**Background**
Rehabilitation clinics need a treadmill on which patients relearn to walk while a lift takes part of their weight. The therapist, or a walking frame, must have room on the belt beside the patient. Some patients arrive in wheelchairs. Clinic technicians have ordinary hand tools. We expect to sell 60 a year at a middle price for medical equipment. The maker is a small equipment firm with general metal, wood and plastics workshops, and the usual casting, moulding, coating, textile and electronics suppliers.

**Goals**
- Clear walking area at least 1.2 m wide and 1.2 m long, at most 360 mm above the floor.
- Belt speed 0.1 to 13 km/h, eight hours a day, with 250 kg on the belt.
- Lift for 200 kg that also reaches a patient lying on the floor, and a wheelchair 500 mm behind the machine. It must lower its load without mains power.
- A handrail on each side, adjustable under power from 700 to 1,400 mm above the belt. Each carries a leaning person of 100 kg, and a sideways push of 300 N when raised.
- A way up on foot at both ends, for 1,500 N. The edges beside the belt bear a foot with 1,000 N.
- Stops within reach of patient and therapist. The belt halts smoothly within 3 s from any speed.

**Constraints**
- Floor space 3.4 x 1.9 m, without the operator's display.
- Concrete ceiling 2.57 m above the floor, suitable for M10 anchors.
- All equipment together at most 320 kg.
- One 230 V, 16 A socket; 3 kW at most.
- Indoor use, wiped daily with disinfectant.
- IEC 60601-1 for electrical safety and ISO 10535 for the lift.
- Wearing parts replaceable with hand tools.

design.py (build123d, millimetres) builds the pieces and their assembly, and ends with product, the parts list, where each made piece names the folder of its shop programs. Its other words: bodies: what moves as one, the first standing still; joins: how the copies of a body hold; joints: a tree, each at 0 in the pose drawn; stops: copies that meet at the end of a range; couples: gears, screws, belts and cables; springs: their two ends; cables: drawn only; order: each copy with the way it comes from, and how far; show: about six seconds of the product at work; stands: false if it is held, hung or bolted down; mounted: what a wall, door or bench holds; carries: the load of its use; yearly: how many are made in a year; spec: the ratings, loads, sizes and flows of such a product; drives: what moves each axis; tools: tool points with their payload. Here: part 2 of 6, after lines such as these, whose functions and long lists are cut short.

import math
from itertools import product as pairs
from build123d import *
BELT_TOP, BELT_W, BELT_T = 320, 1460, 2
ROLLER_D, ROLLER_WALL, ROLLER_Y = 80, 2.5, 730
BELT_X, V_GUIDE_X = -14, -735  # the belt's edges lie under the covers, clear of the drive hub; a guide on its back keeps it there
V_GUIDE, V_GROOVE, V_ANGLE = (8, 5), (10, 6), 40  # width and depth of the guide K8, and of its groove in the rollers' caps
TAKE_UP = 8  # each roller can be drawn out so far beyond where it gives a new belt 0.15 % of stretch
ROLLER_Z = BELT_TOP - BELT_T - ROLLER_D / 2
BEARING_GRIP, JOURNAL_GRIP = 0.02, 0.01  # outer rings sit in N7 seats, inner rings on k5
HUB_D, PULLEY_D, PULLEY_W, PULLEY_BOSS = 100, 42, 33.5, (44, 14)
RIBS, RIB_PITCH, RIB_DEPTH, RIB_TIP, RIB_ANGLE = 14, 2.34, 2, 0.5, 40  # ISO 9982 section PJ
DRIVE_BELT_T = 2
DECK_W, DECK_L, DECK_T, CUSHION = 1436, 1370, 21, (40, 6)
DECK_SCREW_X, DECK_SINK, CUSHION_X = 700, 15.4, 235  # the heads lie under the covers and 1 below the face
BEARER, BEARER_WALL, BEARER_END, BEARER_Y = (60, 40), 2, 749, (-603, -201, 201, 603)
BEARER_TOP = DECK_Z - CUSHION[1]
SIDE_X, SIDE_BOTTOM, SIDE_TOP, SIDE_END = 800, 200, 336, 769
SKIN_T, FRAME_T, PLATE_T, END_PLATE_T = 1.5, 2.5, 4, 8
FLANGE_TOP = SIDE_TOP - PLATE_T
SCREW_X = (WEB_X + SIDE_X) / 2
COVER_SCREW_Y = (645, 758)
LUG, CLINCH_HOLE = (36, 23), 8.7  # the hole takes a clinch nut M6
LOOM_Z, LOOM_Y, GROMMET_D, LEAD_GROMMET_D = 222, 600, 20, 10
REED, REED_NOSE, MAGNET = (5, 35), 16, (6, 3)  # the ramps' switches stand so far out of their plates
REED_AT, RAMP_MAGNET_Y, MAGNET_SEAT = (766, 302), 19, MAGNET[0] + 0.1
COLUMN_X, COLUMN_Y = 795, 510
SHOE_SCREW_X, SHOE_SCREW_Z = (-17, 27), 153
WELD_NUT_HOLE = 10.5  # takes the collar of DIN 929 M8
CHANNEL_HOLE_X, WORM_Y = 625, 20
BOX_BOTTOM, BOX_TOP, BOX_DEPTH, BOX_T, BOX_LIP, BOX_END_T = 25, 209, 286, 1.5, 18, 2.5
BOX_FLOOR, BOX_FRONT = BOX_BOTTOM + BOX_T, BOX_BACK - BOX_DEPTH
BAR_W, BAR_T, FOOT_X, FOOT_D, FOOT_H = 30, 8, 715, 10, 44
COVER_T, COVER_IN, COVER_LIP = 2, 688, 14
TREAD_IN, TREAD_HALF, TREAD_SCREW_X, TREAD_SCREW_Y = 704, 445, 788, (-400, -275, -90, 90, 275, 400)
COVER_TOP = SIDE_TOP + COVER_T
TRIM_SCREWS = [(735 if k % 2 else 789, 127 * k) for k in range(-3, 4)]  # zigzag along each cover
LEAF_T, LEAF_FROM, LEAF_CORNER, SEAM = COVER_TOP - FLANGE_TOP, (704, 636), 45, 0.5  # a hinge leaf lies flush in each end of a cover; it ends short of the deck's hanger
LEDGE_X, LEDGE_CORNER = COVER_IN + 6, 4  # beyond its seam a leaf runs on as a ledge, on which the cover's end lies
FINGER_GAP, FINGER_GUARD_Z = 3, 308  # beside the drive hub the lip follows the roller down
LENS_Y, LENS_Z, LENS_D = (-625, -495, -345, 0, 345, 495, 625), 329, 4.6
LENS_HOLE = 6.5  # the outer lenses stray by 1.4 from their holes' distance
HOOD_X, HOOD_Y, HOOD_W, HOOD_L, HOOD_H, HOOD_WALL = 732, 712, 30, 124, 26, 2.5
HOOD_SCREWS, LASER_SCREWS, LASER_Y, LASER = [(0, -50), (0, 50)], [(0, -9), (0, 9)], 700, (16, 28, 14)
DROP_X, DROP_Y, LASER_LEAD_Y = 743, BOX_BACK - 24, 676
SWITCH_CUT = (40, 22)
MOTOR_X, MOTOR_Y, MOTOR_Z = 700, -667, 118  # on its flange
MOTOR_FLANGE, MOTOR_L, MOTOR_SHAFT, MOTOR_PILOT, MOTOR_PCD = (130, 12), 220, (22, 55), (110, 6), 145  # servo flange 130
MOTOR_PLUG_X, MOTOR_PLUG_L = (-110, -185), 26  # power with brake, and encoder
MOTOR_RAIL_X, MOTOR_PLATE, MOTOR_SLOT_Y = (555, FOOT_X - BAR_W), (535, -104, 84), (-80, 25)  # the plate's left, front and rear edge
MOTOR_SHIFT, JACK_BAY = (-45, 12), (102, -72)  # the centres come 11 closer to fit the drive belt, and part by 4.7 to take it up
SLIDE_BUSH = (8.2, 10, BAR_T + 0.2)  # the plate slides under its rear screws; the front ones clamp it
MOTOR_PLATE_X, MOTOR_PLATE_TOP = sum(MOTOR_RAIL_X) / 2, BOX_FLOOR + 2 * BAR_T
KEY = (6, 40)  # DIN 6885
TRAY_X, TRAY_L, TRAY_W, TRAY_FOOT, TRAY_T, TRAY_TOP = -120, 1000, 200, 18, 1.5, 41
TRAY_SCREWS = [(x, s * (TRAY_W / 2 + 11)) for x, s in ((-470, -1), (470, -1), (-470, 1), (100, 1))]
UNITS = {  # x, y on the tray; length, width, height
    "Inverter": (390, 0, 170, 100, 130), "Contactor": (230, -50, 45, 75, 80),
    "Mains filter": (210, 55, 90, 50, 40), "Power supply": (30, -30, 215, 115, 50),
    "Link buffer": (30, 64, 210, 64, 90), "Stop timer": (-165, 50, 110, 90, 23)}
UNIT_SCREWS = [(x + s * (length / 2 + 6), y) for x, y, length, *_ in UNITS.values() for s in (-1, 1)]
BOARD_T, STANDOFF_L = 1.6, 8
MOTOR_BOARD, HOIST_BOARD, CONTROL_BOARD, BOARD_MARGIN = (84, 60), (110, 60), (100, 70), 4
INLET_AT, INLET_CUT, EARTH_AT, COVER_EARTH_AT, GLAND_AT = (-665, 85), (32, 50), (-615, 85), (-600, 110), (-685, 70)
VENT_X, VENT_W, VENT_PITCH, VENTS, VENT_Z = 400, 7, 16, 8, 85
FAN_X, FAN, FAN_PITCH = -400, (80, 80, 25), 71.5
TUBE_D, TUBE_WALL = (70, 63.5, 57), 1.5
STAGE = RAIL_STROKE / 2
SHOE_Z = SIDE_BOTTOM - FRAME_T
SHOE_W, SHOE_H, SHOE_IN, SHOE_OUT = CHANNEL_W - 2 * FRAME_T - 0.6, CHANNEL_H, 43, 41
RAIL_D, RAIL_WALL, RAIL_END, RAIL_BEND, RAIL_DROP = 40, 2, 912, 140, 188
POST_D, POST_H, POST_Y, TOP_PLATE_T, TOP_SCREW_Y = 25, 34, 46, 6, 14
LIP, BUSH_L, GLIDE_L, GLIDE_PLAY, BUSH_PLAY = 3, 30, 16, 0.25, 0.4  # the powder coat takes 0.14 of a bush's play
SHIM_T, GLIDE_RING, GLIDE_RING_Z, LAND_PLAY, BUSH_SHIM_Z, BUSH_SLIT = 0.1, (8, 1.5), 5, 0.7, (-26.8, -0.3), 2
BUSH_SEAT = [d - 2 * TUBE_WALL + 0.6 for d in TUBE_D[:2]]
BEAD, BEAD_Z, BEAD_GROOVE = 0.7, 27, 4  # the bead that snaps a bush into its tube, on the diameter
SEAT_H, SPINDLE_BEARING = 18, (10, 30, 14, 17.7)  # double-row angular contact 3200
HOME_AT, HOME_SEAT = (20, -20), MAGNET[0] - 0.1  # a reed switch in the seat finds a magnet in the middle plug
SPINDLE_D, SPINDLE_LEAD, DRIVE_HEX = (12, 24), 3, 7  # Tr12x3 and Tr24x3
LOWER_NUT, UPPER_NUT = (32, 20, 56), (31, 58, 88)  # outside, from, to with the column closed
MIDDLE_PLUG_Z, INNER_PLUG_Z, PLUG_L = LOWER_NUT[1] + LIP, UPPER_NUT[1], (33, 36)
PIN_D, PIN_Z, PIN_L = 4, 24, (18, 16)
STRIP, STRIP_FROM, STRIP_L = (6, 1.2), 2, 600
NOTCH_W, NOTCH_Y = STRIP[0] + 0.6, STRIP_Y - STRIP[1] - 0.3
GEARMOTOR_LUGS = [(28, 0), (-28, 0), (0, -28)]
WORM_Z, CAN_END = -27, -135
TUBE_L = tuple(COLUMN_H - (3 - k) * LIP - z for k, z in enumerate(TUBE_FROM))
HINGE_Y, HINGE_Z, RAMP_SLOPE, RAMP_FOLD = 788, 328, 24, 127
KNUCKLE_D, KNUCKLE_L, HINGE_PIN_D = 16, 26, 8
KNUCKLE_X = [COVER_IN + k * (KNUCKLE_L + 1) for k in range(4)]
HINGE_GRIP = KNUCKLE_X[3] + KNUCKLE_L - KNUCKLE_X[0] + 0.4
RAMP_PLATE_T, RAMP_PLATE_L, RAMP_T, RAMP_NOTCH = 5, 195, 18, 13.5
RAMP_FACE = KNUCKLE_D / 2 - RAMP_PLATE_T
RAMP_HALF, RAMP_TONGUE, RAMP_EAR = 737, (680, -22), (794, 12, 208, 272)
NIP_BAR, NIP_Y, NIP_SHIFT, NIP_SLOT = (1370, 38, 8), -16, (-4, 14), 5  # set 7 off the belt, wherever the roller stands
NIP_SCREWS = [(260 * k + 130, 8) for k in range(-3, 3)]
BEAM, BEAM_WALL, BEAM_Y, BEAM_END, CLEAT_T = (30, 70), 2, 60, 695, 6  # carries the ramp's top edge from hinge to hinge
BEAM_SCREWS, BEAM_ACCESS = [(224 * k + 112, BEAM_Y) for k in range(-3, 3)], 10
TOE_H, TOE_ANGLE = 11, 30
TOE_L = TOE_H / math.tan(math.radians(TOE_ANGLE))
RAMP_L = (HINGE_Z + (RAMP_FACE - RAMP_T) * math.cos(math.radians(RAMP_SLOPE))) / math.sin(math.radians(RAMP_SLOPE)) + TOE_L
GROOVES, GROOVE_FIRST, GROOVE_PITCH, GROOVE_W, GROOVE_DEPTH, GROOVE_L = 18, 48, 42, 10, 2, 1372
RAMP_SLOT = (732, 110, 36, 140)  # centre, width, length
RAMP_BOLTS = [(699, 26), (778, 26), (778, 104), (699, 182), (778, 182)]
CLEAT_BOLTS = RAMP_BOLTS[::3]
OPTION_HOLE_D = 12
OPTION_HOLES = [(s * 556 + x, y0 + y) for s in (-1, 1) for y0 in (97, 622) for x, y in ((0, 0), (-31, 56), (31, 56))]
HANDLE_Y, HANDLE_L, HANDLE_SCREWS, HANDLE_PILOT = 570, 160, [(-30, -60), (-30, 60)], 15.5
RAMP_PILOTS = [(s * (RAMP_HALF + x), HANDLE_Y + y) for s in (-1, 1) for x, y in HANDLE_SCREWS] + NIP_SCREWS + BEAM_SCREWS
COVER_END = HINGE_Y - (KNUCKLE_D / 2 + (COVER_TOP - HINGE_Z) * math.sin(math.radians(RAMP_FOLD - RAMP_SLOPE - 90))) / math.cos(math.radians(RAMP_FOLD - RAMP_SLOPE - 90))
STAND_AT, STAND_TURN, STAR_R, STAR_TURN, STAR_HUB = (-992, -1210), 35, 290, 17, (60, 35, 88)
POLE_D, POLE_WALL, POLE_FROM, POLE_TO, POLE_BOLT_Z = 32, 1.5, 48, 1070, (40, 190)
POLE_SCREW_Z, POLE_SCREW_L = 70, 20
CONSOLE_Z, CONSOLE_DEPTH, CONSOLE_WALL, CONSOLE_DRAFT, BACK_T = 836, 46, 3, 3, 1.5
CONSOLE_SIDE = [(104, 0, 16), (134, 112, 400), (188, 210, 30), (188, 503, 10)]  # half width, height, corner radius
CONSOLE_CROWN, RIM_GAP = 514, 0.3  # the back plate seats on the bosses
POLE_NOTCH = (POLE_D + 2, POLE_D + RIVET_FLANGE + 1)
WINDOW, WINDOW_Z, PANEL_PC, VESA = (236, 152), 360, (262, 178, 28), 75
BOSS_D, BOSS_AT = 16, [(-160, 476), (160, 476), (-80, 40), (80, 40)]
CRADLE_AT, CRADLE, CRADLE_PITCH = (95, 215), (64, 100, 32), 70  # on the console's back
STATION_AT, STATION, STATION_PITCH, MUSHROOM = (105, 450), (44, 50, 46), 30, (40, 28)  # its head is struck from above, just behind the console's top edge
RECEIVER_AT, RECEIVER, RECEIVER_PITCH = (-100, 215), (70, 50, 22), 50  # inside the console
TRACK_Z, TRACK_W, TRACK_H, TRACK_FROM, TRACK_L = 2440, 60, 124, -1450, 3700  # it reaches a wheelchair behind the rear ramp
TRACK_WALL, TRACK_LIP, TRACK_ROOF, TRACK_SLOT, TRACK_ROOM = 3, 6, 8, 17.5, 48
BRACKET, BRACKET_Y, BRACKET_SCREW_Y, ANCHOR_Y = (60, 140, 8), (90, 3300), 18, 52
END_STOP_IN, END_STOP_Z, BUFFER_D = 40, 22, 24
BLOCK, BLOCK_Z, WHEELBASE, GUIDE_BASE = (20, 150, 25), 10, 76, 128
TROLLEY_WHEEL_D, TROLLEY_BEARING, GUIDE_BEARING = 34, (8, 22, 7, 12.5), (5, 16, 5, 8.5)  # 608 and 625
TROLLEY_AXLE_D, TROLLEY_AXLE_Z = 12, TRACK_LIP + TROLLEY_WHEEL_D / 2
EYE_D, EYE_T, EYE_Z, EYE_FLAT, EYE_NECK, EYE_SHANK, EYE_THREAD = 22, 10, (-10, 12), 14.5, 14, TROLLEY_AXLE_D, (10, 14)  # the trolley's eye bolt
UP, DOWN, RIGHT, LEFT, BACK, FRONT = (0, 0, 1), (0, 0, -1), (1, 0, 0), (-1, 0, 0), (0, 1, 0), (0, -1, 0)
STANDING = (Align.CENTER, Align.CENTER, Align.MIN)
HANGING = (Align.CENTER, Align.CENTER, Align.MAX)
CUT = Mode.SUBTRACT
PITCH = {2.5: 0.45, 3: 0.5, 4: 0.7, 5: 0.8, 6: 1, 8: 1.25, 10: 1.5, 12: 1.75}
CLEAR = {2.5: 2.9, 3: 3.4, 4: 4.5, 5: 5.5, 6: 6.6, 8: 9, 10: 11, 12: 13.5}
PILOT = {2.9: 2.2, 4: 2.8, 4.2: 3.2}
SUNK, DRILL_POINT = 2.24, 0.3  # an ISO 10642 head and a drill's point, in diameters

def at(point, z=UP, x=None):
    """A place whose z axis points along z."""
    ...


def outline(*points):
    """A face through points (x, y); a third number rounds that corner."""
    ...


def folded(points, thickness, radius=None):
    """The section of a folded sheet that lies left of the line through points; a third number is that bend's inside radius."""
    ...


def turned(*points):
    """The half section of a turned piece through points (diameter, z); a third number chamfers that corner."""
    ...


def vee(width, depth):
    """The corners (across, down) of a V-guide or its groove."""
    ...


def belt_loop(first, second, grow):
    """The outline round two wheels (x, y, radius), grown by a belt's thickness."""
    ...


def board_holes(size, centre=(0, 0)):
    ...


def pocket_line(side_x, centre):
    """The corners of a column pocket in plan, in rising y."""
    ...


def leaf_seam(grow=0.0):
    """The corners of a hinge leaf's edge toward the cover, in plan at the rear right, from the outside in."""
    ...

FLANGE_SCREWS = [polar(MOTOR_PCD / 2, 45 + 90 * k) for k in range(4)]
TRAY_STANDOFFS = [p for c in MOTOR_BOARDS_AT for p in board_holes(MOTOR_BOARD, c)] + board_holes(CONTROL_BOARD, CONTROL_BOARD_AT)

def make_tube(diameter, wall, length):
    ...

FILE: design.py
def make_motor_plate():
    """Origin under the motor's axis, between the rails; the jack screw pushes in the bay between its front ears."""
    (left, front, back), (bay, floor), travel, lead = MOTOR_PLATE, JACK_BAY, MOTOR_SHIFT[1] - MOTOR_SHIFT[0], sum(MOTOR_SHIFT) / 2
    left, right = left - MOTOR_PLATE_X, MOTOR_X + BAR_T - MOTOR_PLATE_X
    with BuildPart() as plate:
        with BuildSketch():
            add(outline((bay / 2, floor, 2), (bay / 2, front, 6), (right, front, 6), (right, back, 6), (left, back, 6), (left, front, 6), (-bay / 2, front, 6), (-bay / 2, floor, 2)))
            with Locations((-10, 5)):
                RectangleRounded(60, 100, 10, mode=CUT)
            for y, slot in zip(MOTOR_SLOT_Y, (CLEAR[8], SLIDE_BUSH[1] + 0.6)):
                with Locations(*[(x - MOTOR_PLATE_X, y - lead) for x in MOTOR_RAIL_X]):
                    SlotCenterToCenter(travel, slot, rotation=90, mode=CUT)
        extrude(amount=BAR_T)
    return plate.part


def make_motor_stand():
    """Stands on the motor plate and takes the motor's flange; origin on the motor's axis."""
    half, low = MOTOR_FLANGE[0] / 2 + 1, MOTOR_PLATE_TOP - MOTOR_Z
    with BuildPart() as stand:
        extrude(outline((-half, low), (half, low), (half, half, 8), (-half, half, 8)), BAR_T)
        Hole(MOTOR_PILOT[0] / 2 + 0.15)
        with Locations(*FLANGE_SCREWS):
            Hole(8 / 2)
    return stand.part


def make_belt_motor():
    """Brushless, with brake and encoder; origin on its flange, shaft along +z, plugs toward -x."""
    (side, flange), reach = MOTOR_FLANGE, FLANGE_SCREWS[0][0] - 9
    with BuildPart() as motor:
        with BuildSketch():
            RectangleRounded(side, side, 8)
        extrude(amount=-MOTOR_L)
        with Locations((0, 0, -flange)), PolarLocations(0, 4), Locations((reach, reach)):  # the way to the flange's screws
            Box(side / 2, side / 2, MOTOR_L, align=(Align.MIN, Align.MIN, Align.MAX), mode=CUT)
        Cylinder(MOTOR_PILOT[0] / 2, MOTOR_PILOT[1], align=STANDING)
        with Locations(*[at((-side / 2, 0, z), LEFT) for z in MOTOR_PLUG_X]):
            Cylinder(13, MOTOR_PLUG_L, align=STANDING)
        with Locations(*FLANGE_SCREWS):
            Hole(CLEAR[8] / 2)
        Hole(MOTOR_SHAFT[0] / 2 + 0.05, 30)
    return motor.part


KEY_ON_SHAFT = Pos(MOTOR_SHAFT[0] / 2 - 3.5, 0, MOTOR_SHAFT[1] - KEY[1] / 2 - 5)


def make_belt_motor_shaft():
    with BuildPart() as shaft:
        revolve(turned((0, -30), (MOTOR_SHAFT[0], -30), (*MOTOR_SHAFT, 0.5), (0, MOTOR_SHAFT[1])))
        with Locations(KEY_ON_SHAFT):
            Box(KEY[0], KEY[0], KEY[1], align=(Align.MIN, Align.CENTER, Align.CENTER), mode=CUT)
    return shaft.part


def make_key(size):
    with BuildPart() as key:
        Box(size[0], size[0], size[1], align=(Align.MIN, Align.CENTER, Align.CENTER))
    return key.part


def make_belt(first, second, thickness, width):
    with BuildPart() as belt:
        extrude(Plane.YZ * belt_loop(first, second, thickness), width / 2, both=True)
        extrude(Plane.YZ * belt_loop(first, second, 0), width / 2, both=True, mode=CUT)
    return belt.part


def make_running_belt():
    """With the guide that is welded along its back; origin between the rollers' axes."""
    plain = make_belt((-ROLLER_Y, 0, ROLLER_D / 2), (ROLLER_Y, 0, ROLLER_D / 2), BELT_T, BELT_W)
    guide = Plane.XZ * outline(*[(V_GUIDE_X - BELT_X + across, ROLLER_D / 2 - down) for across, down in vee(*V_GUIDE)])
    with BuildPart() as belt:
        add(plain)
        for half in (Location(), Rot(180, 0, 0)):
            extrude(half * guide, ROLLER_Y, both=True)
            revolve(half * Pos(0, -ROLLER_Y, 0) * guide, (half * Pos(0, -ROLLER_Y, 0)).x_axis, 180)
    return belt.part


def make_drive_belt():
    """Origin on the drive roller's axis; its ribs are left off."""
    return make_belt((0, 0, HUB_D / 2), (MOTOR_Y + ROLLER_Y, MOTOR_Z - ROLLER_Z, PULLEY_D / 2), DRIVE_BELT_T, RIBS * RIB_PITCH)


# ================================================================ deck
def make_bearer():
    """Origin in the middle of its top."""
    with BuildPart() as bearer:
        with BuildSketch(Plane.YZ), Locations((0, -BEARER[1] / 2)):
            RectangleRounded(*BEARER, 2 * BEARER_WALL)
            RectangleRounded(*[size - 2 * BEARER_WALL for size in BEARER], BEARER_WALL, mode=CUT)
        extrude(amount=BEARER_END, both=True)
        with Locations((-DECK_SCREW_X, 0), (DECK_SCREW_X, 0)):
            Hole(9 / 2, 2 * BEARER_WALL)
    return bearer.part


def make_hanger():
    """Hangs a bearer's end on the side member; origin on the bearer's top edge."""
    rise = FLANGE_TOP - BEARER_TOP
    with BuildPart() as hanger:
        extrude(Plane.XZ * folded([(PLATE_T, -BEARER[1]), (PLATE_T, rise), (SIDE_X - 6 - BEARER_END, rise)], PLATE_T), BEARER[0] / 2, both=True)
        with Locations((SCREW_X - BEARER_END, 0, rise + PLATE_T)):
            CounterSinkHole(CLINCH_HOLE / 2, SUNK * 6 / 2, counter_sink_angle=90)
    return hanger.part


def make_cushion():
    with BuildPart() as cushion:
        with BuildSketch():
            RectangleRounded(1.5 * CUSHION[0], CUSHION[0] - 8, 4)
            Circle(7, mode=CUT)
        extrude(amount=CUSHION[1])
    return cushion.part


def make_deck_board():
    """One board, screwed down outside the tread."""
    with BuildPart() as board:
        Box(DECK_W, DECK_L, DECK_T, align=STANDING)
        with Locations(*[(s * DECK_SCREW_X, y, DECK_T) for s in (-1, 1) for y in BEARER_Y]):
            CounterSinkHole(CLEAR[6] / 2, DECK_SINK / 2, counter_sink_angle=90)
    return board.part


# ================================================================ covers and sensors
def make_side_cover(guard=False):
    """Origin under its outer edge."""
    inner = COVER_IN - SIDE_X
    with BuildPart() as cover:
        extrude(Plane.XZ * folded([(0, COVER_T), (inner, COVER_T), (inner, COVER_T - COVER_LIP)], COVER_T), COVER_END, both=True)
        for y in (-COLUMN_Y, COLUMN_Y):
            extrude(outline(*pocket_line(0, y)), COVER_T)
        with Locations(*[(COLUMN_X - SIDE_X, y) for y in (-COLUMN_Y, COLUMN_Y)]):
            Hole(TUBE_D[0] / 2 + 1)
        for s in (-1, 1):  # round the hinge leaves
            extrude(outline(*[(x - SIDE_X, s * y, *corner) for x, y, *corner in [*leaf_seam(SEAM), (SIDE_X, COVER_END)]]), COVER_T, mode=CUT)
        with Locations(*[(x - SIDE_X, y) for x, y in TRIM_SCREWS]):
            Hole(CLEAR[4] / 2)
        with Locations(*[at((inner, y, LENS_Z - SIDE_TOP), RIGHT) for y in LENS_Y]):
            Hole(LENS_HOLE / 2, 2 * COVER_T)
        if guard:
            with BuildSketch(Plane.YZ.offset(inner)):
                with Locations((-COVER_END, COVER_T - COVER_LIP)):
                    Rectangle(COVER_END - ROLLER_Y, COVER_TOP - COVER_LIP - FINGER_GUARD_Z, align=(Align.MIN, Align.MAX))
                with Locations((-ROLLER_Y - TAKE_UP / 2, ROLLER_Z - SIDE_TOP)):
                    SlotCenterToCenter(TAKE_UP, ROLLER_D + 2 * (BELT_T + FINGER_GAP), mode=CUT)
            extrude(amount=COVER_T)
    return cover.part


def make_sensor_cover():
    return make_side_cover(guard=True)


def make_tread_plate():
    """Lies under a side cover between the columns, so that the cover can be stood on."""
    outer = SIDE_X - SKIN_T - 0.5
    with BuildPart() as plate:
        with BuildSketch():
            add(outline((TREAD_IN, -TREAD_HALF, 4), (outer, -TREAD_HALF, 4), (outer, TREAD_HALF, 4), (TREAD_IN, TREAD_HALF, 4)))
            with Locations(*[(outer, y) for y in BEARER_Y[1:-1]]):  # round the hangers
                RectangleRounded(2 * (outer - BEARER_END + 3), BEARER[0] + 6, 3, mode=CUT)
        extrude(amount=PLATE_T)
        with Locations(*[(TREAD_SCREW_X, y, PLATE_T) for y in TREAD_SCREW_Y]):
            CounterSinkHole(CLINCH_HOLE / 2, SUNK * 6 / 2, counter_sink_angle=90)
        with Locations(*TRIM_SCREWS):
            Hole(4 / 2)
    return plate.part


def make_step_sensor():
    """An optical strip behind the cover's lip; origin on the line of its lenses, which look along -x."""
    with BuildPart() as strip:
        with Locations((4, 0, SIDE_TOP - LENS_Z)):
            Box(10, 2 * LENS_Y[-1] + 16, 12, align=(Align.MIN, Align.CENTER, Align.MAX))
        with Locations(*[at((0, y, 0), RIGHT) for y in LENS_Y]):
            Cylinder(LENS_D / 2, 4, align=STANDING)
    return strip.part


def make_sensor_hood():
    """Covers a laser sensor that looks across the belt's end."""
    def hump(inset):
        half, length, top = HOOD_W / 2 - inset, HOOD_L / 2 - inset, HOOD_H - inset
        with BuildPart() as solid:
            extrude(Plane.XZ * outline((-half, 0), (half, 0), (half, top, 4 - inset), (-half, top, 4 - inset)), length, both=True)
            extrude(Plane.YZ * outline((-length, 0), (length, 0), (length - 10, top + 1, 14 - inset), (10 - length, top + 1, 14 - inset)), HOOD_W, both=True, mode=Mode.INTERSECT)
        return solid.part
    outside, room = hump(0), hump(HOOD_WALL)
    with BuildPart() as hood:
        add(outside)
        add(room, mode=CUT)
        with Locations(*HOOD_SCREWS):
            Cylinder(3.5, HOOD_H - 5, align=STANDING)
            Hole(PILOT[2.9] / 2, 10)
        with BuildSketch(Plane.YZ.offset(-HOOD_W / 2)), Locations((0, LASER[2] / 2)):
            SlotCenterToCenter(2 * (HOOD_Y - LASER_Y), 6)
        extrude(amount=2 * HOOD_WALL, mode=CUT)
    return hood.part


def make_laser_sensor():
    with BuildPart() as sensor:
        Box(*LASER, align=STANDING)
        with Locations(at((-LASER[0] / 2, 0, LASER[2] / 2), LEFT)):
            Cylinder(4, 4, align=STANDING)
        with Locations(*LASER_SCREWS):
            Hole(3 / 2, 6)
    return sensor.part


def make_button(panel, head):
    """A 16 mm panel button with spring catches; origin on the panel's face. head: its half section from the bezel on."""
    with BuildPart() as button:
        revolve(turned((0, -26), (15, -26), (16, -8), (16.8, -panel - 0.4), (16.8, -panel), (16, -panel), (16, 0), (21, 0), *head))
    return button.part


def make_stop_button():
    return make_button(SKIN_T, [(21, 3), (14, 3), (14, 6), (26, 6), (26, 10), (20, 13), (0, 14)])


def make_reed_switch():
    """Origin on its nose."""
    with BuildPart() as switch:
        Cylinder(REED[0] / 2, REED[1], align=HANGING)
    return switch.part


def make_panel_unit(cut, bezel, depth, panel):
    """A snap-in body behind a bezel; origin on the panel's face."""
    with BuildPart() as unit:
        Box(cut[0] - 0.2, cut[1] - 0.2, depth, align=HANGING)
        with BuildSketch():
            RectangleRounded(cut[0] + 2 * bezel, cut[1] + 2 * bezel, 2)
        extrude(amount=2)
        catch = cut[1] / 2 + 0.4
        extrude(Plane.YZ * outline((-catch, -panel), (catch, -panel), (catch - 1, -panel - 6), (1 - catch, -panel - 6)), 5, both=True)
    return unit.part


def make_mains_switch():
    body = make_panel_unit(SWITCH_CUT, 3, 18, SKIN_T)
    with BuildPart() as switch:
        add(body)
        extrude(Plane.XZ * outline((-16, 2), (16, 2), (16, 3), (0, 3.5), (-16, 7)), 8, both=True)
    return switch.part


def make_mains_inlet():
    """IEC 60320 C20 with a fuse drawer.."""
    body = make_panel_unit(INLET_CUT, 3, 30, BOX_T)
    with BuildPart() as inlet:
        add(body)
        with Locations((0, 6, 2)):
            Box(22, 29, 20, align=HANGING, mode=CUT)
    return inlet.part


def make_grommet(hole, bore, panel):
    with BuildPart() as grommet:
        revolve(turned((bore, -1.5), (hole + 4, -1.5), (hole + 4, 0), (hole, 0), (hole, panel), (hole + 2, panel), (hole + 1, panel + 1.5), (bore, panel + 1.5)))
    return grommet.part


# ================================================================ electrics
def make_tray():
    """Origin in the middle of its top."""
    half, drop = TRAY_W / 2, BOX_FLOOR + TRAY_T - TRAY_TOP
    with BuildPart() as tray:
        line = [(half + TRAY_FOOT, drop), (half, drop), (half, 0), (-half, 0), (-half, drop), (-half - TRAY_FOOT, drop)]
        extrude(Plane.YZ * folded(line, TRAY_T), TRAY_L / 2, both=True)
        with Locations(*TRAY_SCREWS):
            Hole(CLEAR[4] / 2)
        with Locations(*UNIT_SCREWS):
            Hole(PILOT[4.2] / 2)
        with Locations(*TRAY_STANDOFFS):
            Hole(4.2 / 2)
    return tray.part


def make_unit(name, fins=0):
    """A cased unit with a fixing lug at each end."""
    length, width, height = UNITS[name][2:]
    with BuildPart() as unit:
        Box(length, width, height, align=STANDING)
        Box(length + 24, 20, 2, align=STANDING)
        if fins:
            with Locations((0, 0, 4)), GridLocations(0, width / (fins + 1), 1, fins):
                Box(length, 4, height / 4, align=STANDING, mode=CUT)
        with Locations((-length / 2 - 6, 0), (length / 2 + 6, 0)):
            Hole(CLEAR[4] / 2)
    return unit.part


def make_fan():
    """Blows the box's warm air out at the rear; origin on the wall. Its blades are left off."""
    with BuildPart() as fan:
        with BuildSketch():
            RectangleRounded(*FAN[:2], 4)
            Circle(FAN[0] / 2 - 2, mode=CUT)
            Circle(16)
            Rectangle(FAN[0], 2)
            Rectangle(2, FAN[1])
            with GridLocations(FAN_PITCH, FAN_PITCH, 2, 2):
                Circle(4 / 2, mode=CUT)
        extrude(amount=FAN[2])
    return fan.part


def make_board(size):
    with BuildPart() as board:
        with BuildSketch():
            RectangleRounded(*size, 2)
            with Locations(*board_holes(size)):
                Circle(3.2 / 2, mode=CUT)
        extrude(amount=BOARD_T)
    return board.part


def make_motor_board():
    return make_board(MOTOR_BOARD)


def make_hoist_board():
    return make_board(HOIST_BOARD)


def make_control_board():
    return make_board(CONTROL_BOARD)


# ================================================================ lifting column
def make_shoe():
    """The column's foot; origin on its top, on the column's axis, +x outward."""
    half = SHOE_W / 2
    with BuildPart() as shoe:
        extrude(Plane.YZ.offset(-SHOE_IN) * folded([(half, -SHOE_H), (half, 0), (-half, 0), (-half, -SHOE_H)], PLATE_T), SHOE_IN + SHOE_OUT)
        Hole(10)
        with Locations(*GEARMOTOR_LUGS):
            Hole(CLEAR[4] / 2)
        with Locations(HOME_AT):
            Hole(CLEAR[REED[0]] / 2)
        with Locations(*[at((x, 0, SHOE_SCREW_Z - SHOE_Z), BACK) for x in SHOE_SCREW_X]):
            Hole(WELD_NUT_HOLE / 2)
    return shoe.part


def make_shoe_end():
    half, top = SHOE_W / 2 - 1.5, -1.5
    with BuildPart() as end:
        extrude(outline((-half, -SHOE_H, 1), (half, -SHOE_H, 1), (half, top, 6.5), (-half, top, 6.5)), COVER_T)
    return end.part


def make_column_tube(stage):
    """The two wider tubes are bored and grooved for a bush, the two sliding ones are drilled for a pin."""
    outside, bore, top = TUBE_D[stage], TUBE_D[stage] - 2 * TUBE_WALL, TUBE_L[stage]
    mouth = [(bore, top)]
    if stage < 2:
        seat, groove, edge = BUSH_SEAT[stage], BUSH_SEAT[stage] + BEAD + 0.2, top - BEAD_Z + 0.3
        mouth = [(seat, top, 0.4), (seat, edge), (groove, edge), (groove, edge - BEAD_GROOVE), (bore, edge - BEAD_GROOVE)]
    with BuildPart() as tube:
        revolve(turned((bore, 0), (outside, 0), (outside, top), *mouth))
        if stage:
            with Locations(at((outside / 2, 0, PIN_Z - GLIDE_L), RIGHT)):
                Hole(PIN_D / 2, 3 * TUBE_WALL)
    return tube.part


def make_outer_tube():
    return make_column_tube(0)


def make_middle_tube():
    return make_column_tube(1)


def make_inner_tube():
    return make_column_tube(2)


def make_bearing_seat():
    """Holds the spindle's bearing down on the shoe, so that the column takes pull as well as push."""
    outside, seat, roof = TUBE_D[0] - 2 * TUBE_WALL - 0.5, SPINDLE_BEARING[1] - BEARING_GRIP / 2, SPINDLE_BEARING[2]
    with BuildPart() as part:
        revolve(turned((seat, 0, 0.5), (outside, 0, 2), (outside, SEAT_H, 0.5), (24, SEAT_H, 0.5), (24, roof), (seat, roof)))
        with Locations(*GEARMOTOR_LUGS):
            Hole(4 / 2)
        with Locations(HOME_AT):
            Hole(REED[0] / 2)
        with Locations((0, NOTCH_Y)):
            Box(NOTCH_W, NOTCH_W, SEAT_H, align=(Align.CENTER, Align.MIN, Align.MIN), mode=CUT)
    return part.part


def make_key_strip():
    """Spot welded in the outer tube; it clocks the bearing seat and keeps the middle stage from turning."""
    with BuildPart() as strip:
        Box(*STRIP, STRIP_L, align=(Align.CENTER, Align.MAX, Align.MIN))
    return strip.part


def glide_root(stage):
    """The diameter of a plug's groove, under its shim and its ring."""
    return TUBE_D[stage - 1] - 2 * TUBE_WALL - GLIDE_PLAY - 2 * (GLIDE_RING[1] + SHIM_T)


def make_slit_ring(bore, thickness, width, slit):
    """Open toward +y."""
    closed = make_tube(bore + 2 * thickness, thickness, width)
    with BuildPart() as ring:
        add(closed)
        Box(slit, bore, width, align=(Align.CENTER, Align.MIN, Align.MIN), mode=CUT)
    return ring.part


def make_glide_shim(stage):
    return make_slit_ring(glide_root(stage), SHIM_T, GLIDE_RING[0], NOTCH_W)


def make_glide_ring(stage):
    return make_slit_ring(glide_root(stage) + 2 * SHIM_T, GLIDE_RING[1], GLIDE_RING[0], NOTCH_W)


def make_glide_plug(stage, bore):
    """Carries a tube on its nut; the ring in its groove glides in the next wider tube."""
    land, spigot, length = TUBE_D[stage - 1] - 2 * TUBE_WALL - LAND_PLAY, TUBE_D[stage] - 2 * TUBE_WALL - 0.2, PLUG_L[stage - 1]
    root, low, high = glide_root(stage), GLIDE_RING_Z, GLIDE_RING_Z + GLIDE_RING[0] + 0.2
    with BuildPart() as plug:
        revolve(turned((land, 0, 1), (land, low), (root, low), (root, high), (land, high), (land, GLIDE_L), (spigot, GLIDE_L), (spigot, length, 0.8), *bore))
        if stage == 1:
            with Locations((0, NOTCH_Y)):
                Box(NOTCH_W, NOTCH_W, GLIDE_L, align=(Align.CENTER, Align.MIN, Align.MIN), mode=CUT)
            with Locations(HOME_AT):
                Hole(HOME_SEAT / 2, MAGNET[1])
            with Locations((*HOME_AT, MAGNET[1])):
                Cone(HOME_SEAT / 2, 0, DRILL_POINT * HOME_SEAT, align=STANDING, mode=CUT)
        with Locations(at((spigot / 2, 0, PIN_Z), RIGHT)):
            Hole(PIN_D / 2, spigot / 2)
    return plug.part


def make_middle_plug():
    return make_glide_plug(1, [(LOWER_NUT[0] + 0.1, PLUG_L[0], 0.5), (LOWER_NUT[0] + 0.1, 0, 0.5)])


def make_inner_plug():
    nut, depth = UPPER_NUT[0] + 0.1, UPPER_NUT[2] - UPPER_NUT[1]
    return make_glide_plug(2, [(27, PLUG_L[1], 0.5), (27, depth), (nut, depth), (nut, 0, 0.5)])


def bush_shank(stage):
    """A bush's diameter under its shim."""
    return BUSH_SEAT[stage] - 0.05 - 2 * SHIM_T


def make_bush_shim(stage):
    return make_slit_ring(bush_shank(stage), SHIM_T, BUSH_SHIM_Z[1] - BUSH_SHIM_Z[0], 2 * BUSH_SLIT)


def make_bush(stage):
    """Guides and wipes the next narrower tube; it is slit, so that its shim sets its bore. Origin on its tube's top."""
    bore, shank, bead = TUBE_D[stage + 1] + BUSH_PLAY, bush_shank(stage), BUSH_SEAT[stage] + BEAD
    with BuildPart() as bush:
        revolve(turned((bore + 0.6, -BUSH_L), (shank - 0.1, -BUSH_L), (bead, -BEAD_Z - 1), (bead, -BEAD_Z), (shank, -BEAD_Z), (shank, 0),
                       (TUBE_D[stage], 0), (TUBE_D[stage], LIP, 1), (bore, LIP), (bore, 8 - BUSH_L), (bore + 0.6, 6 - BUSH_L)))
        Box(BUSH_SLIT, TUBE_D[0], 3 * BUSH_L, align=(Align.CENTER, Align.MIN, Align.CENTER), mode=CUT)
    return bush.part


def make_outer_bush():
    return make_bush(0)


def make_middle_bush():
    return make_bush(1)


def make_top_plug():
    spigot = TUBE_D[2] - 2 * TUBE_WALL - 0.3
    with BuildPart() as plug:
        revolve(turned((0, -9), (spigot, -9, 0.8), (spigot, 0), (TUBE_D[2], 0), (TUBE_D[2], LIP, 0.5), (0, LIP)))
        with Locations((0, -TOP_SCREW_Y), (0, TOP_SCREW_Y)):
            Hole(8 / 2)
    return plug.part


def make_top_plate():
    with BuildPart() as plate:
        with BuildSketch():
            for s in (-1, 1):
                add(belt_loop((0, 0, TUBE_D[2] / 2), (0, s * POST_Y, POST_D / 2 + 1), 0))
            with Locations(*[(0, s * y) for s in (-1, 1) for y in (TOP_SCREW_Y, POST_Y)]):
                Circle(CLEAR[8] / 2, mode=CUT)
        extrude(amount=TOP_PLATE_T, dir=UP)
    return plate.part


def make_column_gearmotor():
    """A worm gearmotor with two Hall sensors, hung under the shoe; origin on the shoe's top."""
    with BuildPart() as motor:
        with Locations((0, 0, -PLATE_T)):
            Cylinder(23, 38, align=HANGING)
            with Locations(*GEARMOTOR_LUGS):
                Cylinder(6, 5, align=HANGING)
                Hole(CLEAR[4] / 2, 6)
        with Locations(at((18, WORM_Y, WORM_Z), LEFT)):
            Cylinder(11, 60, align=STANDING)
        with Locations(at((CAN_END, WORM_Y, WORM_Z), RIGHT)):
            Cylinder(21, 95, align=STANDING)
        Hole(16.1 / 2, 40)
    return motor.part


def make_column_output():
    with BuildPart() as output:
        with BuildSketch(Plane.XY.offset(-PLATE_T - 1)):
            Circle(8)
            RegularPolygon((DRIVE_HEX + 0.1) / 2, 6, major_radius=False, mode=CUT)
        extrude(amount=-35)
    return output.part


def make_spindle():
    """The solid screw; a keyway along it turns the hollow one. Threads and keyway are plain."""
    journal, shoulder, top = SPINDLE_BEARING[0] + JOURNAL_GRIP, SPINDLE_BEARING[2], LOWER_NUT[2] + STAGE + 20
    with BuildPart() as spindle:
        revolve(turned((0, -PLATE_T), (journal, -PLATE_T, 0.5), (journal, -1.1), (8, -1.1), (8, 0), (journal, 0), (journal, shoulder),  # DIN 6799 - 8
                       (14, shoulder), (14, SEAT_H + 1), (SPINDLE_D[0], SEAT_H + 1), (SPINDLE_D[0], top, 1), (0, top)))
        with BuildSketch(Plane.XY.offset(-PLATE_T)):
            RegularPolygon(DRIVE_HEX / 2, 6, major_radius=False)
        extrude(amount=-26)
    return spindle.part


def make_lower_nut():
    """With the thrust bearing of the hollow screw in its top."""
    outside, bottom, top = LOWER_NUT
    with BuildPart() as nut:
        revolve(turned((SPINDLE_D[0] + 0.1, bottom), (outside + 5, bottom), (outside + 5, bottom + LIP), (outside, bottom + LIP), (outside, top, 0.5),
                       (20.1, top), (20.1, top - 12), (SPINDLE_D[0] + 0.1, top - 12)))
        with Locations(at((outside / 2, 0, MIDDLE_PLUG_Z + PIN_Z), RIGHT)):
            Hole(PIN_D / 2, 4)
    return nut.part


def make_hollow_spindle():
    """Its two collars end the column's stroke."""
    bore, thread, low, high = SPINDLE_D[0] + 0.1, SPINDLE_D[1], UPPER_NUT[1], UPPER_NUT[2] + STAGE
    with BuildPart() as spindle:
        revolve(turned((bore, LOWER_NUT[2] - 12), (20, LOWER_NUT[2] - 12), (20, LOWER_NUT[2]), (30, LOWER_NUT[2]), (30, low), (thread, low),
                       (thread, high), (26.5, high), (26.5, high + 5, 0.5), (bore, high + 5)))
    return spindle.part


def make_upper_nut():
    outside, bottom, top = UPPER_NUT
    with BuildPart() as nut:
        revolve(turned((SPINDLE_D[1] + 0.1, bottom), (outside, bottom), (outside, top, 0.5), (SPINDLE_D[1] + 0.1, top)))
        with Locations(at((outside / 2, 0, INNER_PLUG_Z + PIN_Z), RIGHT)):
            Hole(PIN_D / 2, 3.1)
    return nut.part


# ================================================================ handrail
def make_handrail():
    with BuildPart() as rail:
        with BuildLine(Plane.YZ) as path:
            FilletPolyline((-RAIL_END, -RAIL_DROP), (-RAIL_END, 0), (RAIL_END, 0), (RAIL_END, -RAIL_DROP), radius=RAIL_BEND)
        with BuildSketch(at((0, -RAIL_END, -RAIL_DROP))):
            Circle(RAIL_D / 2)
            Circle(RAIL_D / 2 - RAIL_WALL, mode=CUT)
        sweep(path=path.line)
    return rail.part

def make_rail_post():
    """Coped to the handrail, which runs along y."""
    with BuildPart() as post:
        revolve(turned((0, 22 + 2), (6.8, 22), (6.8, 17), (8, 17), (8, 0), (POST_D, 0, 0.5), (POST_D, POST_H + 4), (0, POST_H + 4)))
        with Locations(at((0, 0, POST_H + RAIL_D / 2), BACK)):
            Hole(RAIL_D / 2)
    return post.part


def make_rail_cap():
    """Its three thin ribs bend back in the tube."""
    rib = RAIL_D - 2 * RAIL_WALL + 0.6
    ribs = [p for z in (5, 9, 13) for p in ((32, z), (rib, z), (rib, z + 0.6), (32, z + 1))]
    with BuildPart() as cap:
        revolve(turned((0, -5), (RAIL_D + 1, -5, 1.5), (RAIL_D + 1, 0), (32, 0), *ribs, (29.5, 14), (29.5, -3.5), (0, -3.5)))
    return cap.part


# ================================================================ ramp
def ramp_edge():
    """The corners of the ramp's right half, from the top."""
    ear, top, shoulder, waist = RAMP_EAR
    return [(*RAMP_TONGUE, 12), (RAMP_TONGUE[0], top, 8), (ear, top, 6), (ear, shoulder, 45), (RAMP_HALF, waist, 80), (RAMP_HALF, RAMP_L, 4)]


def make_ramp():
    """Origin on the hinge's axis."""
    under = RAMP_FACE - RAMP_T
    with BuildPart() as ramp:
        extrude(Pos(0, 0, under) * outline(*ramp_edge(), *[(-x, y, r) for x, y, r in ramp_edge()[::-1]]), RAMP_T)
        extrude(Plane.YZ * outline((RAMP_L - TOE_L, under), (RAMP_L, under), (RAMP_L, under + TOE_H)), RAMP_HALF, both=True, mode=CUT)
        with BuildSketch(Plane.XY.offset(RAMP_FACE)):
            with Locations(*[(0, GROOVE_FIRST + k * GROOVE_PITCH) for k in range(GROOVES)]):
                SlotOverall(GROOVE_L, GROOVE_W)
        extrude(amount=-GROOVE_DEPTH, mode=CUT)
        with BuildSketch(Plane.XY.offset(RAMP_FACE)):
            with Locations(*[(s * RAMP_SLOT[0], RAMP_SLOT[1]) for s in (-1, 1)]):
                RectangleRounded(*RAMP_SLOT[2:], 6)
            with Locations(*[(s * x, y) for s in (-1, 1) for x, y in RAMP_BOLTS]):
                Circle(CLEAR[6] / 2)
            with Locations(*OPTION_HOLES):  # for the optional bus rails
                Circle(OPTION_HOLE_D / 2)
        extrude(amount=-RAMP_T, mode=CUT)
        with Locations(*[(x, y, under) for x, y in RAMP_PILOTS]):
            Hole(PILOT[4] / 2, HANDLE_PILOT)
        with Locations((REED_AT[0], RAMP_MAGNET_Y, under)):
            Hole(MAGNET_SEAT / 2, MAGNET[1])
    return ramp.part


def make_ramp_plate():
    """Origin on the hinge's axis, in the ramp's coordinates; turned over for the other side."""
    root = math.sqrt((KNUCKLE_D / 2) ** 2 - RAMP_FACE ** 2)
    with BuildPart() as plate:
        with BuildSketch():
            add(outline((KNUCKLE_X[0], root), (KNUCKLE_X[3] + KNUCKLE_L, root), (KNUCKLE_X[3] + KNUCKLE_L, RAMP_PLATE_L, 5), (KNUCKLE_X[0], RAMP_PLATE_L, 5)))
            with Locations(*[(x + KNUCKLE_L / 2, 0) for x in KNUCKLE_X[1::2]]):
                Rectangle(KNUCKLE_L + 2, 2 * RAMP_NOTCH, mode=CUT)
            with Locations(RAMP_SLOT[:2]):
                RectangleRounded(*RAMP_SLOT[2:], 6, mode=CUT)
            with Locations(*RAMP_BOLTS):
                Circle(CLEAR[6] / 2, mode=CUT)
        extrude(amount=RAMP_PLATE_T / 2, both=True)
    return plate.part


def make_leaf(up, sensor):
    """The plate in a cover's end, with a tongue to each of its knuckles; in the frame's plan at the rear right. up is -1 for the hand that is turned over.

    1500 N on the ramp put 820 on its inner knuckle, and 140 MPa at that tongue's root.
    """
    root = HINGE_Y - math.sqrt((KNUCKLE_D / 2) ** 2 - (FLANGE_TOP - HINGE_Z) ** 2)
    tongues = [p for x in KNUCKLE_X[1::2] for p in ((x, COVER_END), (x, root), (x + KNUCKLE_L, root), (x + KNUCKLE_L, COVER_END))]
    with BuildPart() as leaf:
        extrude(outline(*leaf_seam(), *tongues, (SIDE_X, COVER_END)), LEAF_T / 2, both=True)
        ledge = outline((SIDE_X, LEAF_FROM[1]), (LEDGE_X, LEAF_FROM[1], LEDGE_CORNER), (LEDGE_X, COVER_END), (SIDE_X, COVER_END))
        extrude(Pos(0, 0, -up * LEAF_T / 2) * ledge, up * (LEAF_T - COVER_T))
        with Locations(*[(SCREW_X, y) for y in COVER_SCREW_Y]):
            Hole(CLEAR[6] / 2)
        if sensor:
            with Locations(*[(HOOD_X + x, middle + y) for middle, screws in ((HOOD_Y, HOOD_SCREWS), (LASER_Y, LASER_SCREWS)) for x, y in screws]):
                Hole(CLEAR[3] / 2)
            with Locations((HOOD_X, LASER_LEAD_Y)):
                Hole(LEAD_GROMMET_D / 2)
    return leaf.part


def make_hinge_leaf():
    return make_leaf(-1, sensor=False)


def make_front_hinge_leaf():
    return make_leaf(1, sensor=False)


def make_sensor_leaf():
    return make_leaf(1, sensor=True)


def make_front_sensor_leaf():
    return make_leaf(-1, sensor=True)


def make_knuckle():
    bore = HINGE_PIN_D + 0.4
    with BuildPart() as knuckle:
        revolve(turned((bore, 0, 0.5), (KNUCKLE_D, 0, 0.5), (KNUCKLE_D, KNUCKLE_L, 0.5), (bore, KNUCKLE_L, 0.5)))
    return knuckle.part


def make_grooved_pin(d, grip, groove, width):
    """Origin in its middle; the grooves take clips DIN 6799."""
    clip = grip / 2
    half = [(d, clip), (groove, clip), (groove, clip + width), (d, clip + width), (d, clip + 3.5, 0.8), (0, clip + 3.5)]
    with BuildPart() as pin:
        revolve(turned(*[(p[0], -p[1], *p[2:]) for p in half[::-1]], *half))
    return pin.part


def make_hinge_pin():
    return make_grooved_pin(HINGE_PIN_D, HINGE_GRIP, 6, 0.8)  # DIN 6799 - 6


def make_nip_bar():
    """Closes the nip between tongue and belt to less than a finger."""
    length, width, thickness = NIP_BAR
    with BuildPart() as bar:
        with BuildSketch():
            with Locations((0, NIP_Y + width / 2)):
                RectangleRounded(length, width, 3)
            with Locations(*[(x, y - sum(NIP_SHIFT) / 2) for x, y in NIP_SCREWS]):
                SlotCenterToCenter(NIP_SHIFT[1] - NIP_SHIFT[0], NIP_SLOT, rotation=90, mode=CUT)
        extrude(amount=-thickness)
    return bar.part


def make_ramp_beam():
    """Origin in the middle of its top.."""
    with BuildPart() as beam:
        with BuildSketch(Plane.YZ), Locations((0, -BEAM[1] / 2)):
            Rectangle(*BEAM)
            Rectangle(*[size - 2 * BEAM_WALL for size in BEAM], mode=CUT)
        extrude(amount=BEAM_END, both=True)
        for z, d in ((0, CLEAR[4]), (-BEAM[1], BEAM_ACCESS)):
            with Locations(*[(x, 0, z) for x, _ in BEAM_SCREWS]):
                Hole(d / 2, 2 * BEAM_WALL)
    return beam.part


def make_beam_cleat():
    """Forks round the beam's end and hangs it on two bolts of the ramp plate."""
    (x, first), (_, last), half = *CLEAT_BOLTS, BEAM[0] / 2 + 0.2
    inner, outer, tip, near, far = x - 13, x + 13, BEAM_END - 45, BEAM_Y - half - 7, BEAM_Y + half + 7
    with BuildPart() as cleat:
        with BuildSketch():
            add(outline((inner, first - 12, 4), (outer, first - 12, 4), (outer, last + 12, 4), (inner, last + 12, 4), (inner, far + 30, 20), (tip, far, 2), (tip, BEAM_Y + half),
                        (BEAM_END, BEAM_Y + half), (BEAM_END, BEAM_Y - half), (tip, BEAM_Y - half), (tip, near, 2), (inner, near, 6)))
            with Locations(*CLEAT_BOLTS):
                Circle(CLEAR[6] / 2, mode=CUT)
        extrude(amount=CLEAT_T / 2, both=True)
    return cleat.part


def make_ramp_handle():
    """Origin on the ramp's lower edge, +x outward."""
    with BuildPart() as handle:
        with Locations(at((15, 0, 2), BACK)):
            Cylinder(12, HANDLE_L)
        fillet(handle.edges().filter_by(GeomType.CIRCLE), 4)
        with Locations((-15, 0, 0)):
            Box(60, HANDLE_L - 16, 10, align=HANGING)
        with Locations((-35, 0, 0)):
            Box(50, HANDLE_L - 70, 10, align=HANGING, mode=CUT)
        with Locations(*[at((x, y, -10), DOWN) for x, y in HANDLE_SCREWS]):
            CounterSinkHole(CLEAR[4] / 2, 4, counter_sink_angle=90)
    return handle.part


# ================================================================ console stand
def make_star_base():
    hub, low, high = STAR_HUB
    with BuildPart() as arm:
        for x, width, bottom, top in ((hub / 2 - 2, 40, low, high - 6), (STAR_R, 28, 26, 51)):
            with BuildSketch(Plane.YZ.offset(x)), Locations((0, (bottom + top) / 2)):
                RectangleRounded(width, top - bottom, 8)
        loft()
        with Locations((STAR_R, 0, 0)):
            Cylinder(18, 14, align=STANDING)
            Cylinder(16.5, 53, align=STANDING)
    with BuildPart() as star:
        with Locations((0, 0, low - 1)):
            Cylinder(hub / 2 + 8, high - low + 1, align=STANDING)
        with PolarLocations(0, 5):
            add(arm.part)
        with Locations((0, 0, POLE_FROM)):
            Cylinder(POLE_D / 2 + 0.1, high, align=STANDING, mode=CUT)
        Hole(13)
        with Locations(at((-hub, 0, POLE_SCREW_Z), LEFT)):
            Hole(6 / 2, hub)
    return star.part


def make_pole():
    plain = make_tube(POLE_D, POLE_WALL, POLE_TO - POLE_FROM)
    with BuildPart() as pole:
        add(plain)
        with Locations(*[at((0, POLE_D / 2, CONSOLE_Z - POLE_FROM + z), BACK) for z in POLE_BOLT_Z]):  # for rivet nuts
            Hole(9 / 2, POLE_D / 4)
    return pole.part


def shield(inset=0.0):
    """The console's outline, set in by so much."""
    points = [Vector(x, y) for x, y, _ in CONSOLE_SIDE] + [Vector(0, CONSOLE_CROWN)] + [Vector(-x, y) for x, y, _ in CONSOLE_SIDE[::-1]]
    radii = [r for *_, r in CONSOLE_SIDE] + [2500] + [r for *_, r in CONSOLE_SIDE[::-1]]
    corners = []
    for k, (here, radius) in enumerate(zip(points, radii)):
        a, b = (here - points[k - 1]).normalized(), (points[(k + 1) % len(points)] - here).normalized()
        spot = here + Vector(-a.Y - b.Y, a.X + b.X) * (inset / (1 + a.dot(b)))
        corners.append((spot.X, spot.Y, radius - math.copysign(inset, a.cross(b).Z)))
    return outline(*corners)


def console_form(wall, foot=0.0):
    """The console's shell as a solid, less a wall; foot carries it on below the rim."""
    slope, top = math.tan(math.radians(CONSOLE_DRAFT)), CONSOLE_DEPTH - wall
    with BuildPart() as form:
        loft([Pos(0, 0, z) * shield(wall + slope * z) for z in (-foot, top)], ruled=True)
        fillet(form.edges().group_by(Axis.Z)[-1], 7 - wall)
    return form.part


def make_console_shell():
    """Origin on the rim, in the middle of the lower edge; +z toward the user."""
    outside, room = console_form(0, -RIM_GAP), console_form(CONSOLE_WALL, 1)
    with BuildPart() as shell:
        add(outside)
        add(room, mode=CUT)
        with BuildSketch(Plane.XY.offset(CONSOLE_DEPTH)), Locations((0, WINDOW_Z)):
            RectangleRounded(*WINDOW, 3)
        extrude(amount=-2 * CONSOLE_WALL, mode=CUT)
        Box(POLE_NOTCH[0], 20, POLE_NOTCH[1], align=STANDING, mode=CUT)
    return shell.part


def make_console_back():
    with BuildPart() as back:
        with BuildSketch():
            add(shield())
            with Locations(*BOSS_AT):
                Circle(CLEAR[4] / 2, mode=CUT)
            with Locations((0, WINDOW_Z)), GridLocations(VESA, VESA, 2, 2):
                Circle(CLEAR[4] / 2, mode=CUT)
            with Locations(*[(0, z) for z in POLE_BOLT_Z]):
                Circle(CLEAR[6] / 2, mode=CUT)
            with Locations((0, WINDOW_Z + 105)), GridLocations(VENT_PITCH, 0, VENTS, 1):
                SlotOverall(24, 4, rotation=90, mode=CUT)
            for place, pitch in ((CRADLE_AT, CRADLE_PITCH), (STATION_AT, STATION_PITCH)):
                with Locations(place):
                    Circle(4, mode=CUT)
                    with GridLocations(0, pitch, 1, 2):
                        Circle(CLEAR[4] / 2, mode=CUT)
            with Locations(RECEIVER_AT), GridLocations(RECEIVER_PITCH, 0, 2, 1):
                Circle(CLEAR[4] / 2, mode=CUT)
        extrude(amount=-BACK_T)
    return back.part


def make_console_boss():
    length, pilot = CONSOLE_DEPTH - CONSOLE_WALL, PILOT[4.2]
    with BuildPart() as boss:
        revolve(turned((0, 15), (pilot, 14), (pilot, 0), (BOSS_D, 0, 0.5), (BOSS_D, length, 0.5), (0, length)))
    return boss.part


PANEL_FRONT = CONSOLE_DEPTH - CONSOLE_WALL - 0.5


def make_panel_computer():
    """Origin on the back plate."""
    with BuildPart() as computer:
        with Locations((0, 0, PANEL_FRONT - 2)):
            Box(*PANEL_PC, align=HANGING)
        with GridLocations(VESA, VESA, 2, 2):
            Cylinder(6, PANEL_FRONT - PANEL_PC[2], align=STANDING)
            Hole(4 / 2, 12)
    return computer.part


def make_screen():
    with BuildPart() as screen:
        Box(WINDOW[0] + 6, WINDOW[1] + 6, 2, align=HANGING)
    return screen.part


def make_cradle():
    """The hoist's handset is parked in it, and charges the batteries through its cord."""
    width, height, depth = CRADLE
    with BuildPart() as cradle:
        with BuildSketch():
            RectangleRounded(width, height, 8)
        extrude(amount=-depth)
        with Locations((0, height / 2, 3 - depth)):
            Box(51, 1.5 * height, 23, align=STANDING, mode=CUT)
        with GridLocations(0, CRADLE_PITCH, 1, 2):
            Hole(4 / 2, 5)
    return cradle.part


def make_stop_station():
    """A cased stop button that is struck downward, so that the blow goes into the pole."""
    (width, height, depth), (head, rise) = STATION, MUSHROOM
    with BuildPart() as station:
        with BuildSketch():
            RectangleRounded(width, height, 5)
        extrude(amount=-depth)
        mushroom = at((0, height / 2, -depth / 2), BACK)
        revolve(mushroom * turned((0, 0), (29, 0), (29, 9), (20, 9), (20, rise - 13), (head, rise - 13), (head, rise - 4, 1), (head / 2, rise), (0, rise)), mushroom.z_axis)
        with GridLocations(0, STATION_PITCH, 1, 2):
            Hole(4 / 2, 6)
    return station.part


def make_stop_receiver():
    """Keeps the stop loop closed for as long as it hears both pendants."""
    with BuildPart() as receiver:
        Box(*RECEIVER, align=STANDING)
        with GridLocations(RECEIVER_PITCH, 0, 2, 1):
            Hole(4 / 2, 6)
    return receiver.part


# ================================================================ ceiling rail and trolley
def track_section():
    """The extrusion's outline and its closed chamber, as (x, z)."""
    half, slot, inner = TRACK_W / 2, TRACK_SLOT / 2, TRACK_W / 2 - TRACK_WALL
    roof, top = TRACK_ROOM + TRACK_WALL + 1, TRACK_H - TRACK_ROOF
    side = [(inner - 2, TRACK_ROOM), (inner, TRACK_ROOM - 2), (inner, TRACK_LIP + 1), (inner - 1, TRACK_LIP), (slot, TRACK_LIP), (slot, 0),
            (half - 2, 0), (half, 2), (half, TRACK_H - 2), (half - 2, TRACK_H)]
    room = [(inner - 2, roof), (inner, roof + 2), (inner, top - 2), (inner - 2, top)]
    return [half_line + [(-x, z) for x, z in half_line[::-1]] for half_line in (side, room)]


TRACK_SCREW_Y = [y + s * BRACKET_SCREW_Y for y in BRACKET_Y for s in (-1, 1)]
END_STOP_Y = (END_STOP_IN, TRACK_L - END_STOP_IN)


def make_ceiling_rail():
    """Origin under its front end."""
    outside, room = track_section()
    with BuildPart() as rail:
        extrude(Plane.XZ * outline(*outside), -TRACK_L)
        extrude(Plane.XZ * outline(*room), -TRACK_L, mode=CUT)
        with Locations(*[(0, y, TRACK_H) for y in TRACK_SCREW_Y]):
            Hole(8 / 2, TRACK_ROOF + 1)
        with Locations(*[at((0, y, END_STOP_Z), RIGHT) for y in END_STOP_Y]):
            Hole(CLEAR[8] / 2)
    return rail.part


def make_ceiling_bracket():
    """Each lies across the rail and takes two ceiling anchors.."""
    with BuildPart() as bracket:
        with BuildSketch():
            RectangleRounded(BRACKET[1], BRACKET[0] + 16, 8)
            with Locations((-ANCHOR_Y, 0), (ANCHOR_Y, 0)):
                Circle(CLEAR[10] / 2, mode=CUT)
        extrude(amount=BRACKET[2])
        with Locations(*[(0, s * BRACKET_SCREW_Y, BRACKET[2]) for s in (-1, 1)]):
            CounterSinkHole(CLEAR[8] / 2, SUNK * 8 / 2, counter_sink_angle=90)
    return bracket.part


def make_trolley_block():
    """Origin under its middle.."""
    with BuildPart() as block:
        Box(*BLOCK, align=STANDING)
        Hole(EYE_SHANK / 2)
        with Locations(*[at((0, s * WHEELBASE / 2, TROLLEY_AXLE_Z - BLOCK_Z), RIGHT) for s in (-1, 1)]):
            Hole(TROLLEY_AXLE_D / 2)
        with Locations(*[(0, s * GUIDE_BASE / 2) for s in (-1, 1)]):
            Hole(5 / 2)
    return block.part


TROLLEY_SEAT_X = BLOCK[0] / 2 + 2.5
TROLLEY_CLIP_X = TROLLEY_SEAT_X + TROLLEY_BEARING[2]


def make_trolley_axle():
    """The bearings slide on, between a shoulder and a clip DIN 6799 - 6.."""
    d, clip = TROLLEY_BEARING[0], TROLLEY_CLIP_X
    half = [(TROLLEY_AXLE_D + 0.03, TROLLEY_SEAT_X, 0.5), (d, TROLLEY_SEAT_X), (d, clip), (6, clip), (6, clip + 0.8), (d, clip + 0.8), (d, clip + 3, 0.5), (0, clip + 3)]
    with BuildPart() as axle:
        revolve(turned(*[(p[0], -p[1], *p[2:]) for p in half[::-1]], *half))
    return axle.part


def make_trolley_wheel():
    """A tyre on a 608 bearing."""
    seat, width = TROLLEY_BEARING[1] - 2 * BEARING_GRIP, TROLLEY_BEARING[2]
    with BuildPart() as wheel:
        revolve(turned((18, -2), (TROLLEY_WHEEL_D, -2, 0.5), (TROLLEY_WHEEL_D, width + 1, 0.5), (seat, width + 1, 0.5), (seat, 0), (18, 0)))
    return wheel.part


def threaded_end(d, root, length):
    """The points of a pin's end from its thread's relief up; root is where the relief begins."""
    relief, core = root + 1.6 * PITCH[d], round(d - 1.5 * PITCH[d], 1)
    return [(core, root), (core, relief), (d, relief), (d, root + length, 0.1 * d), (0, root + length)]
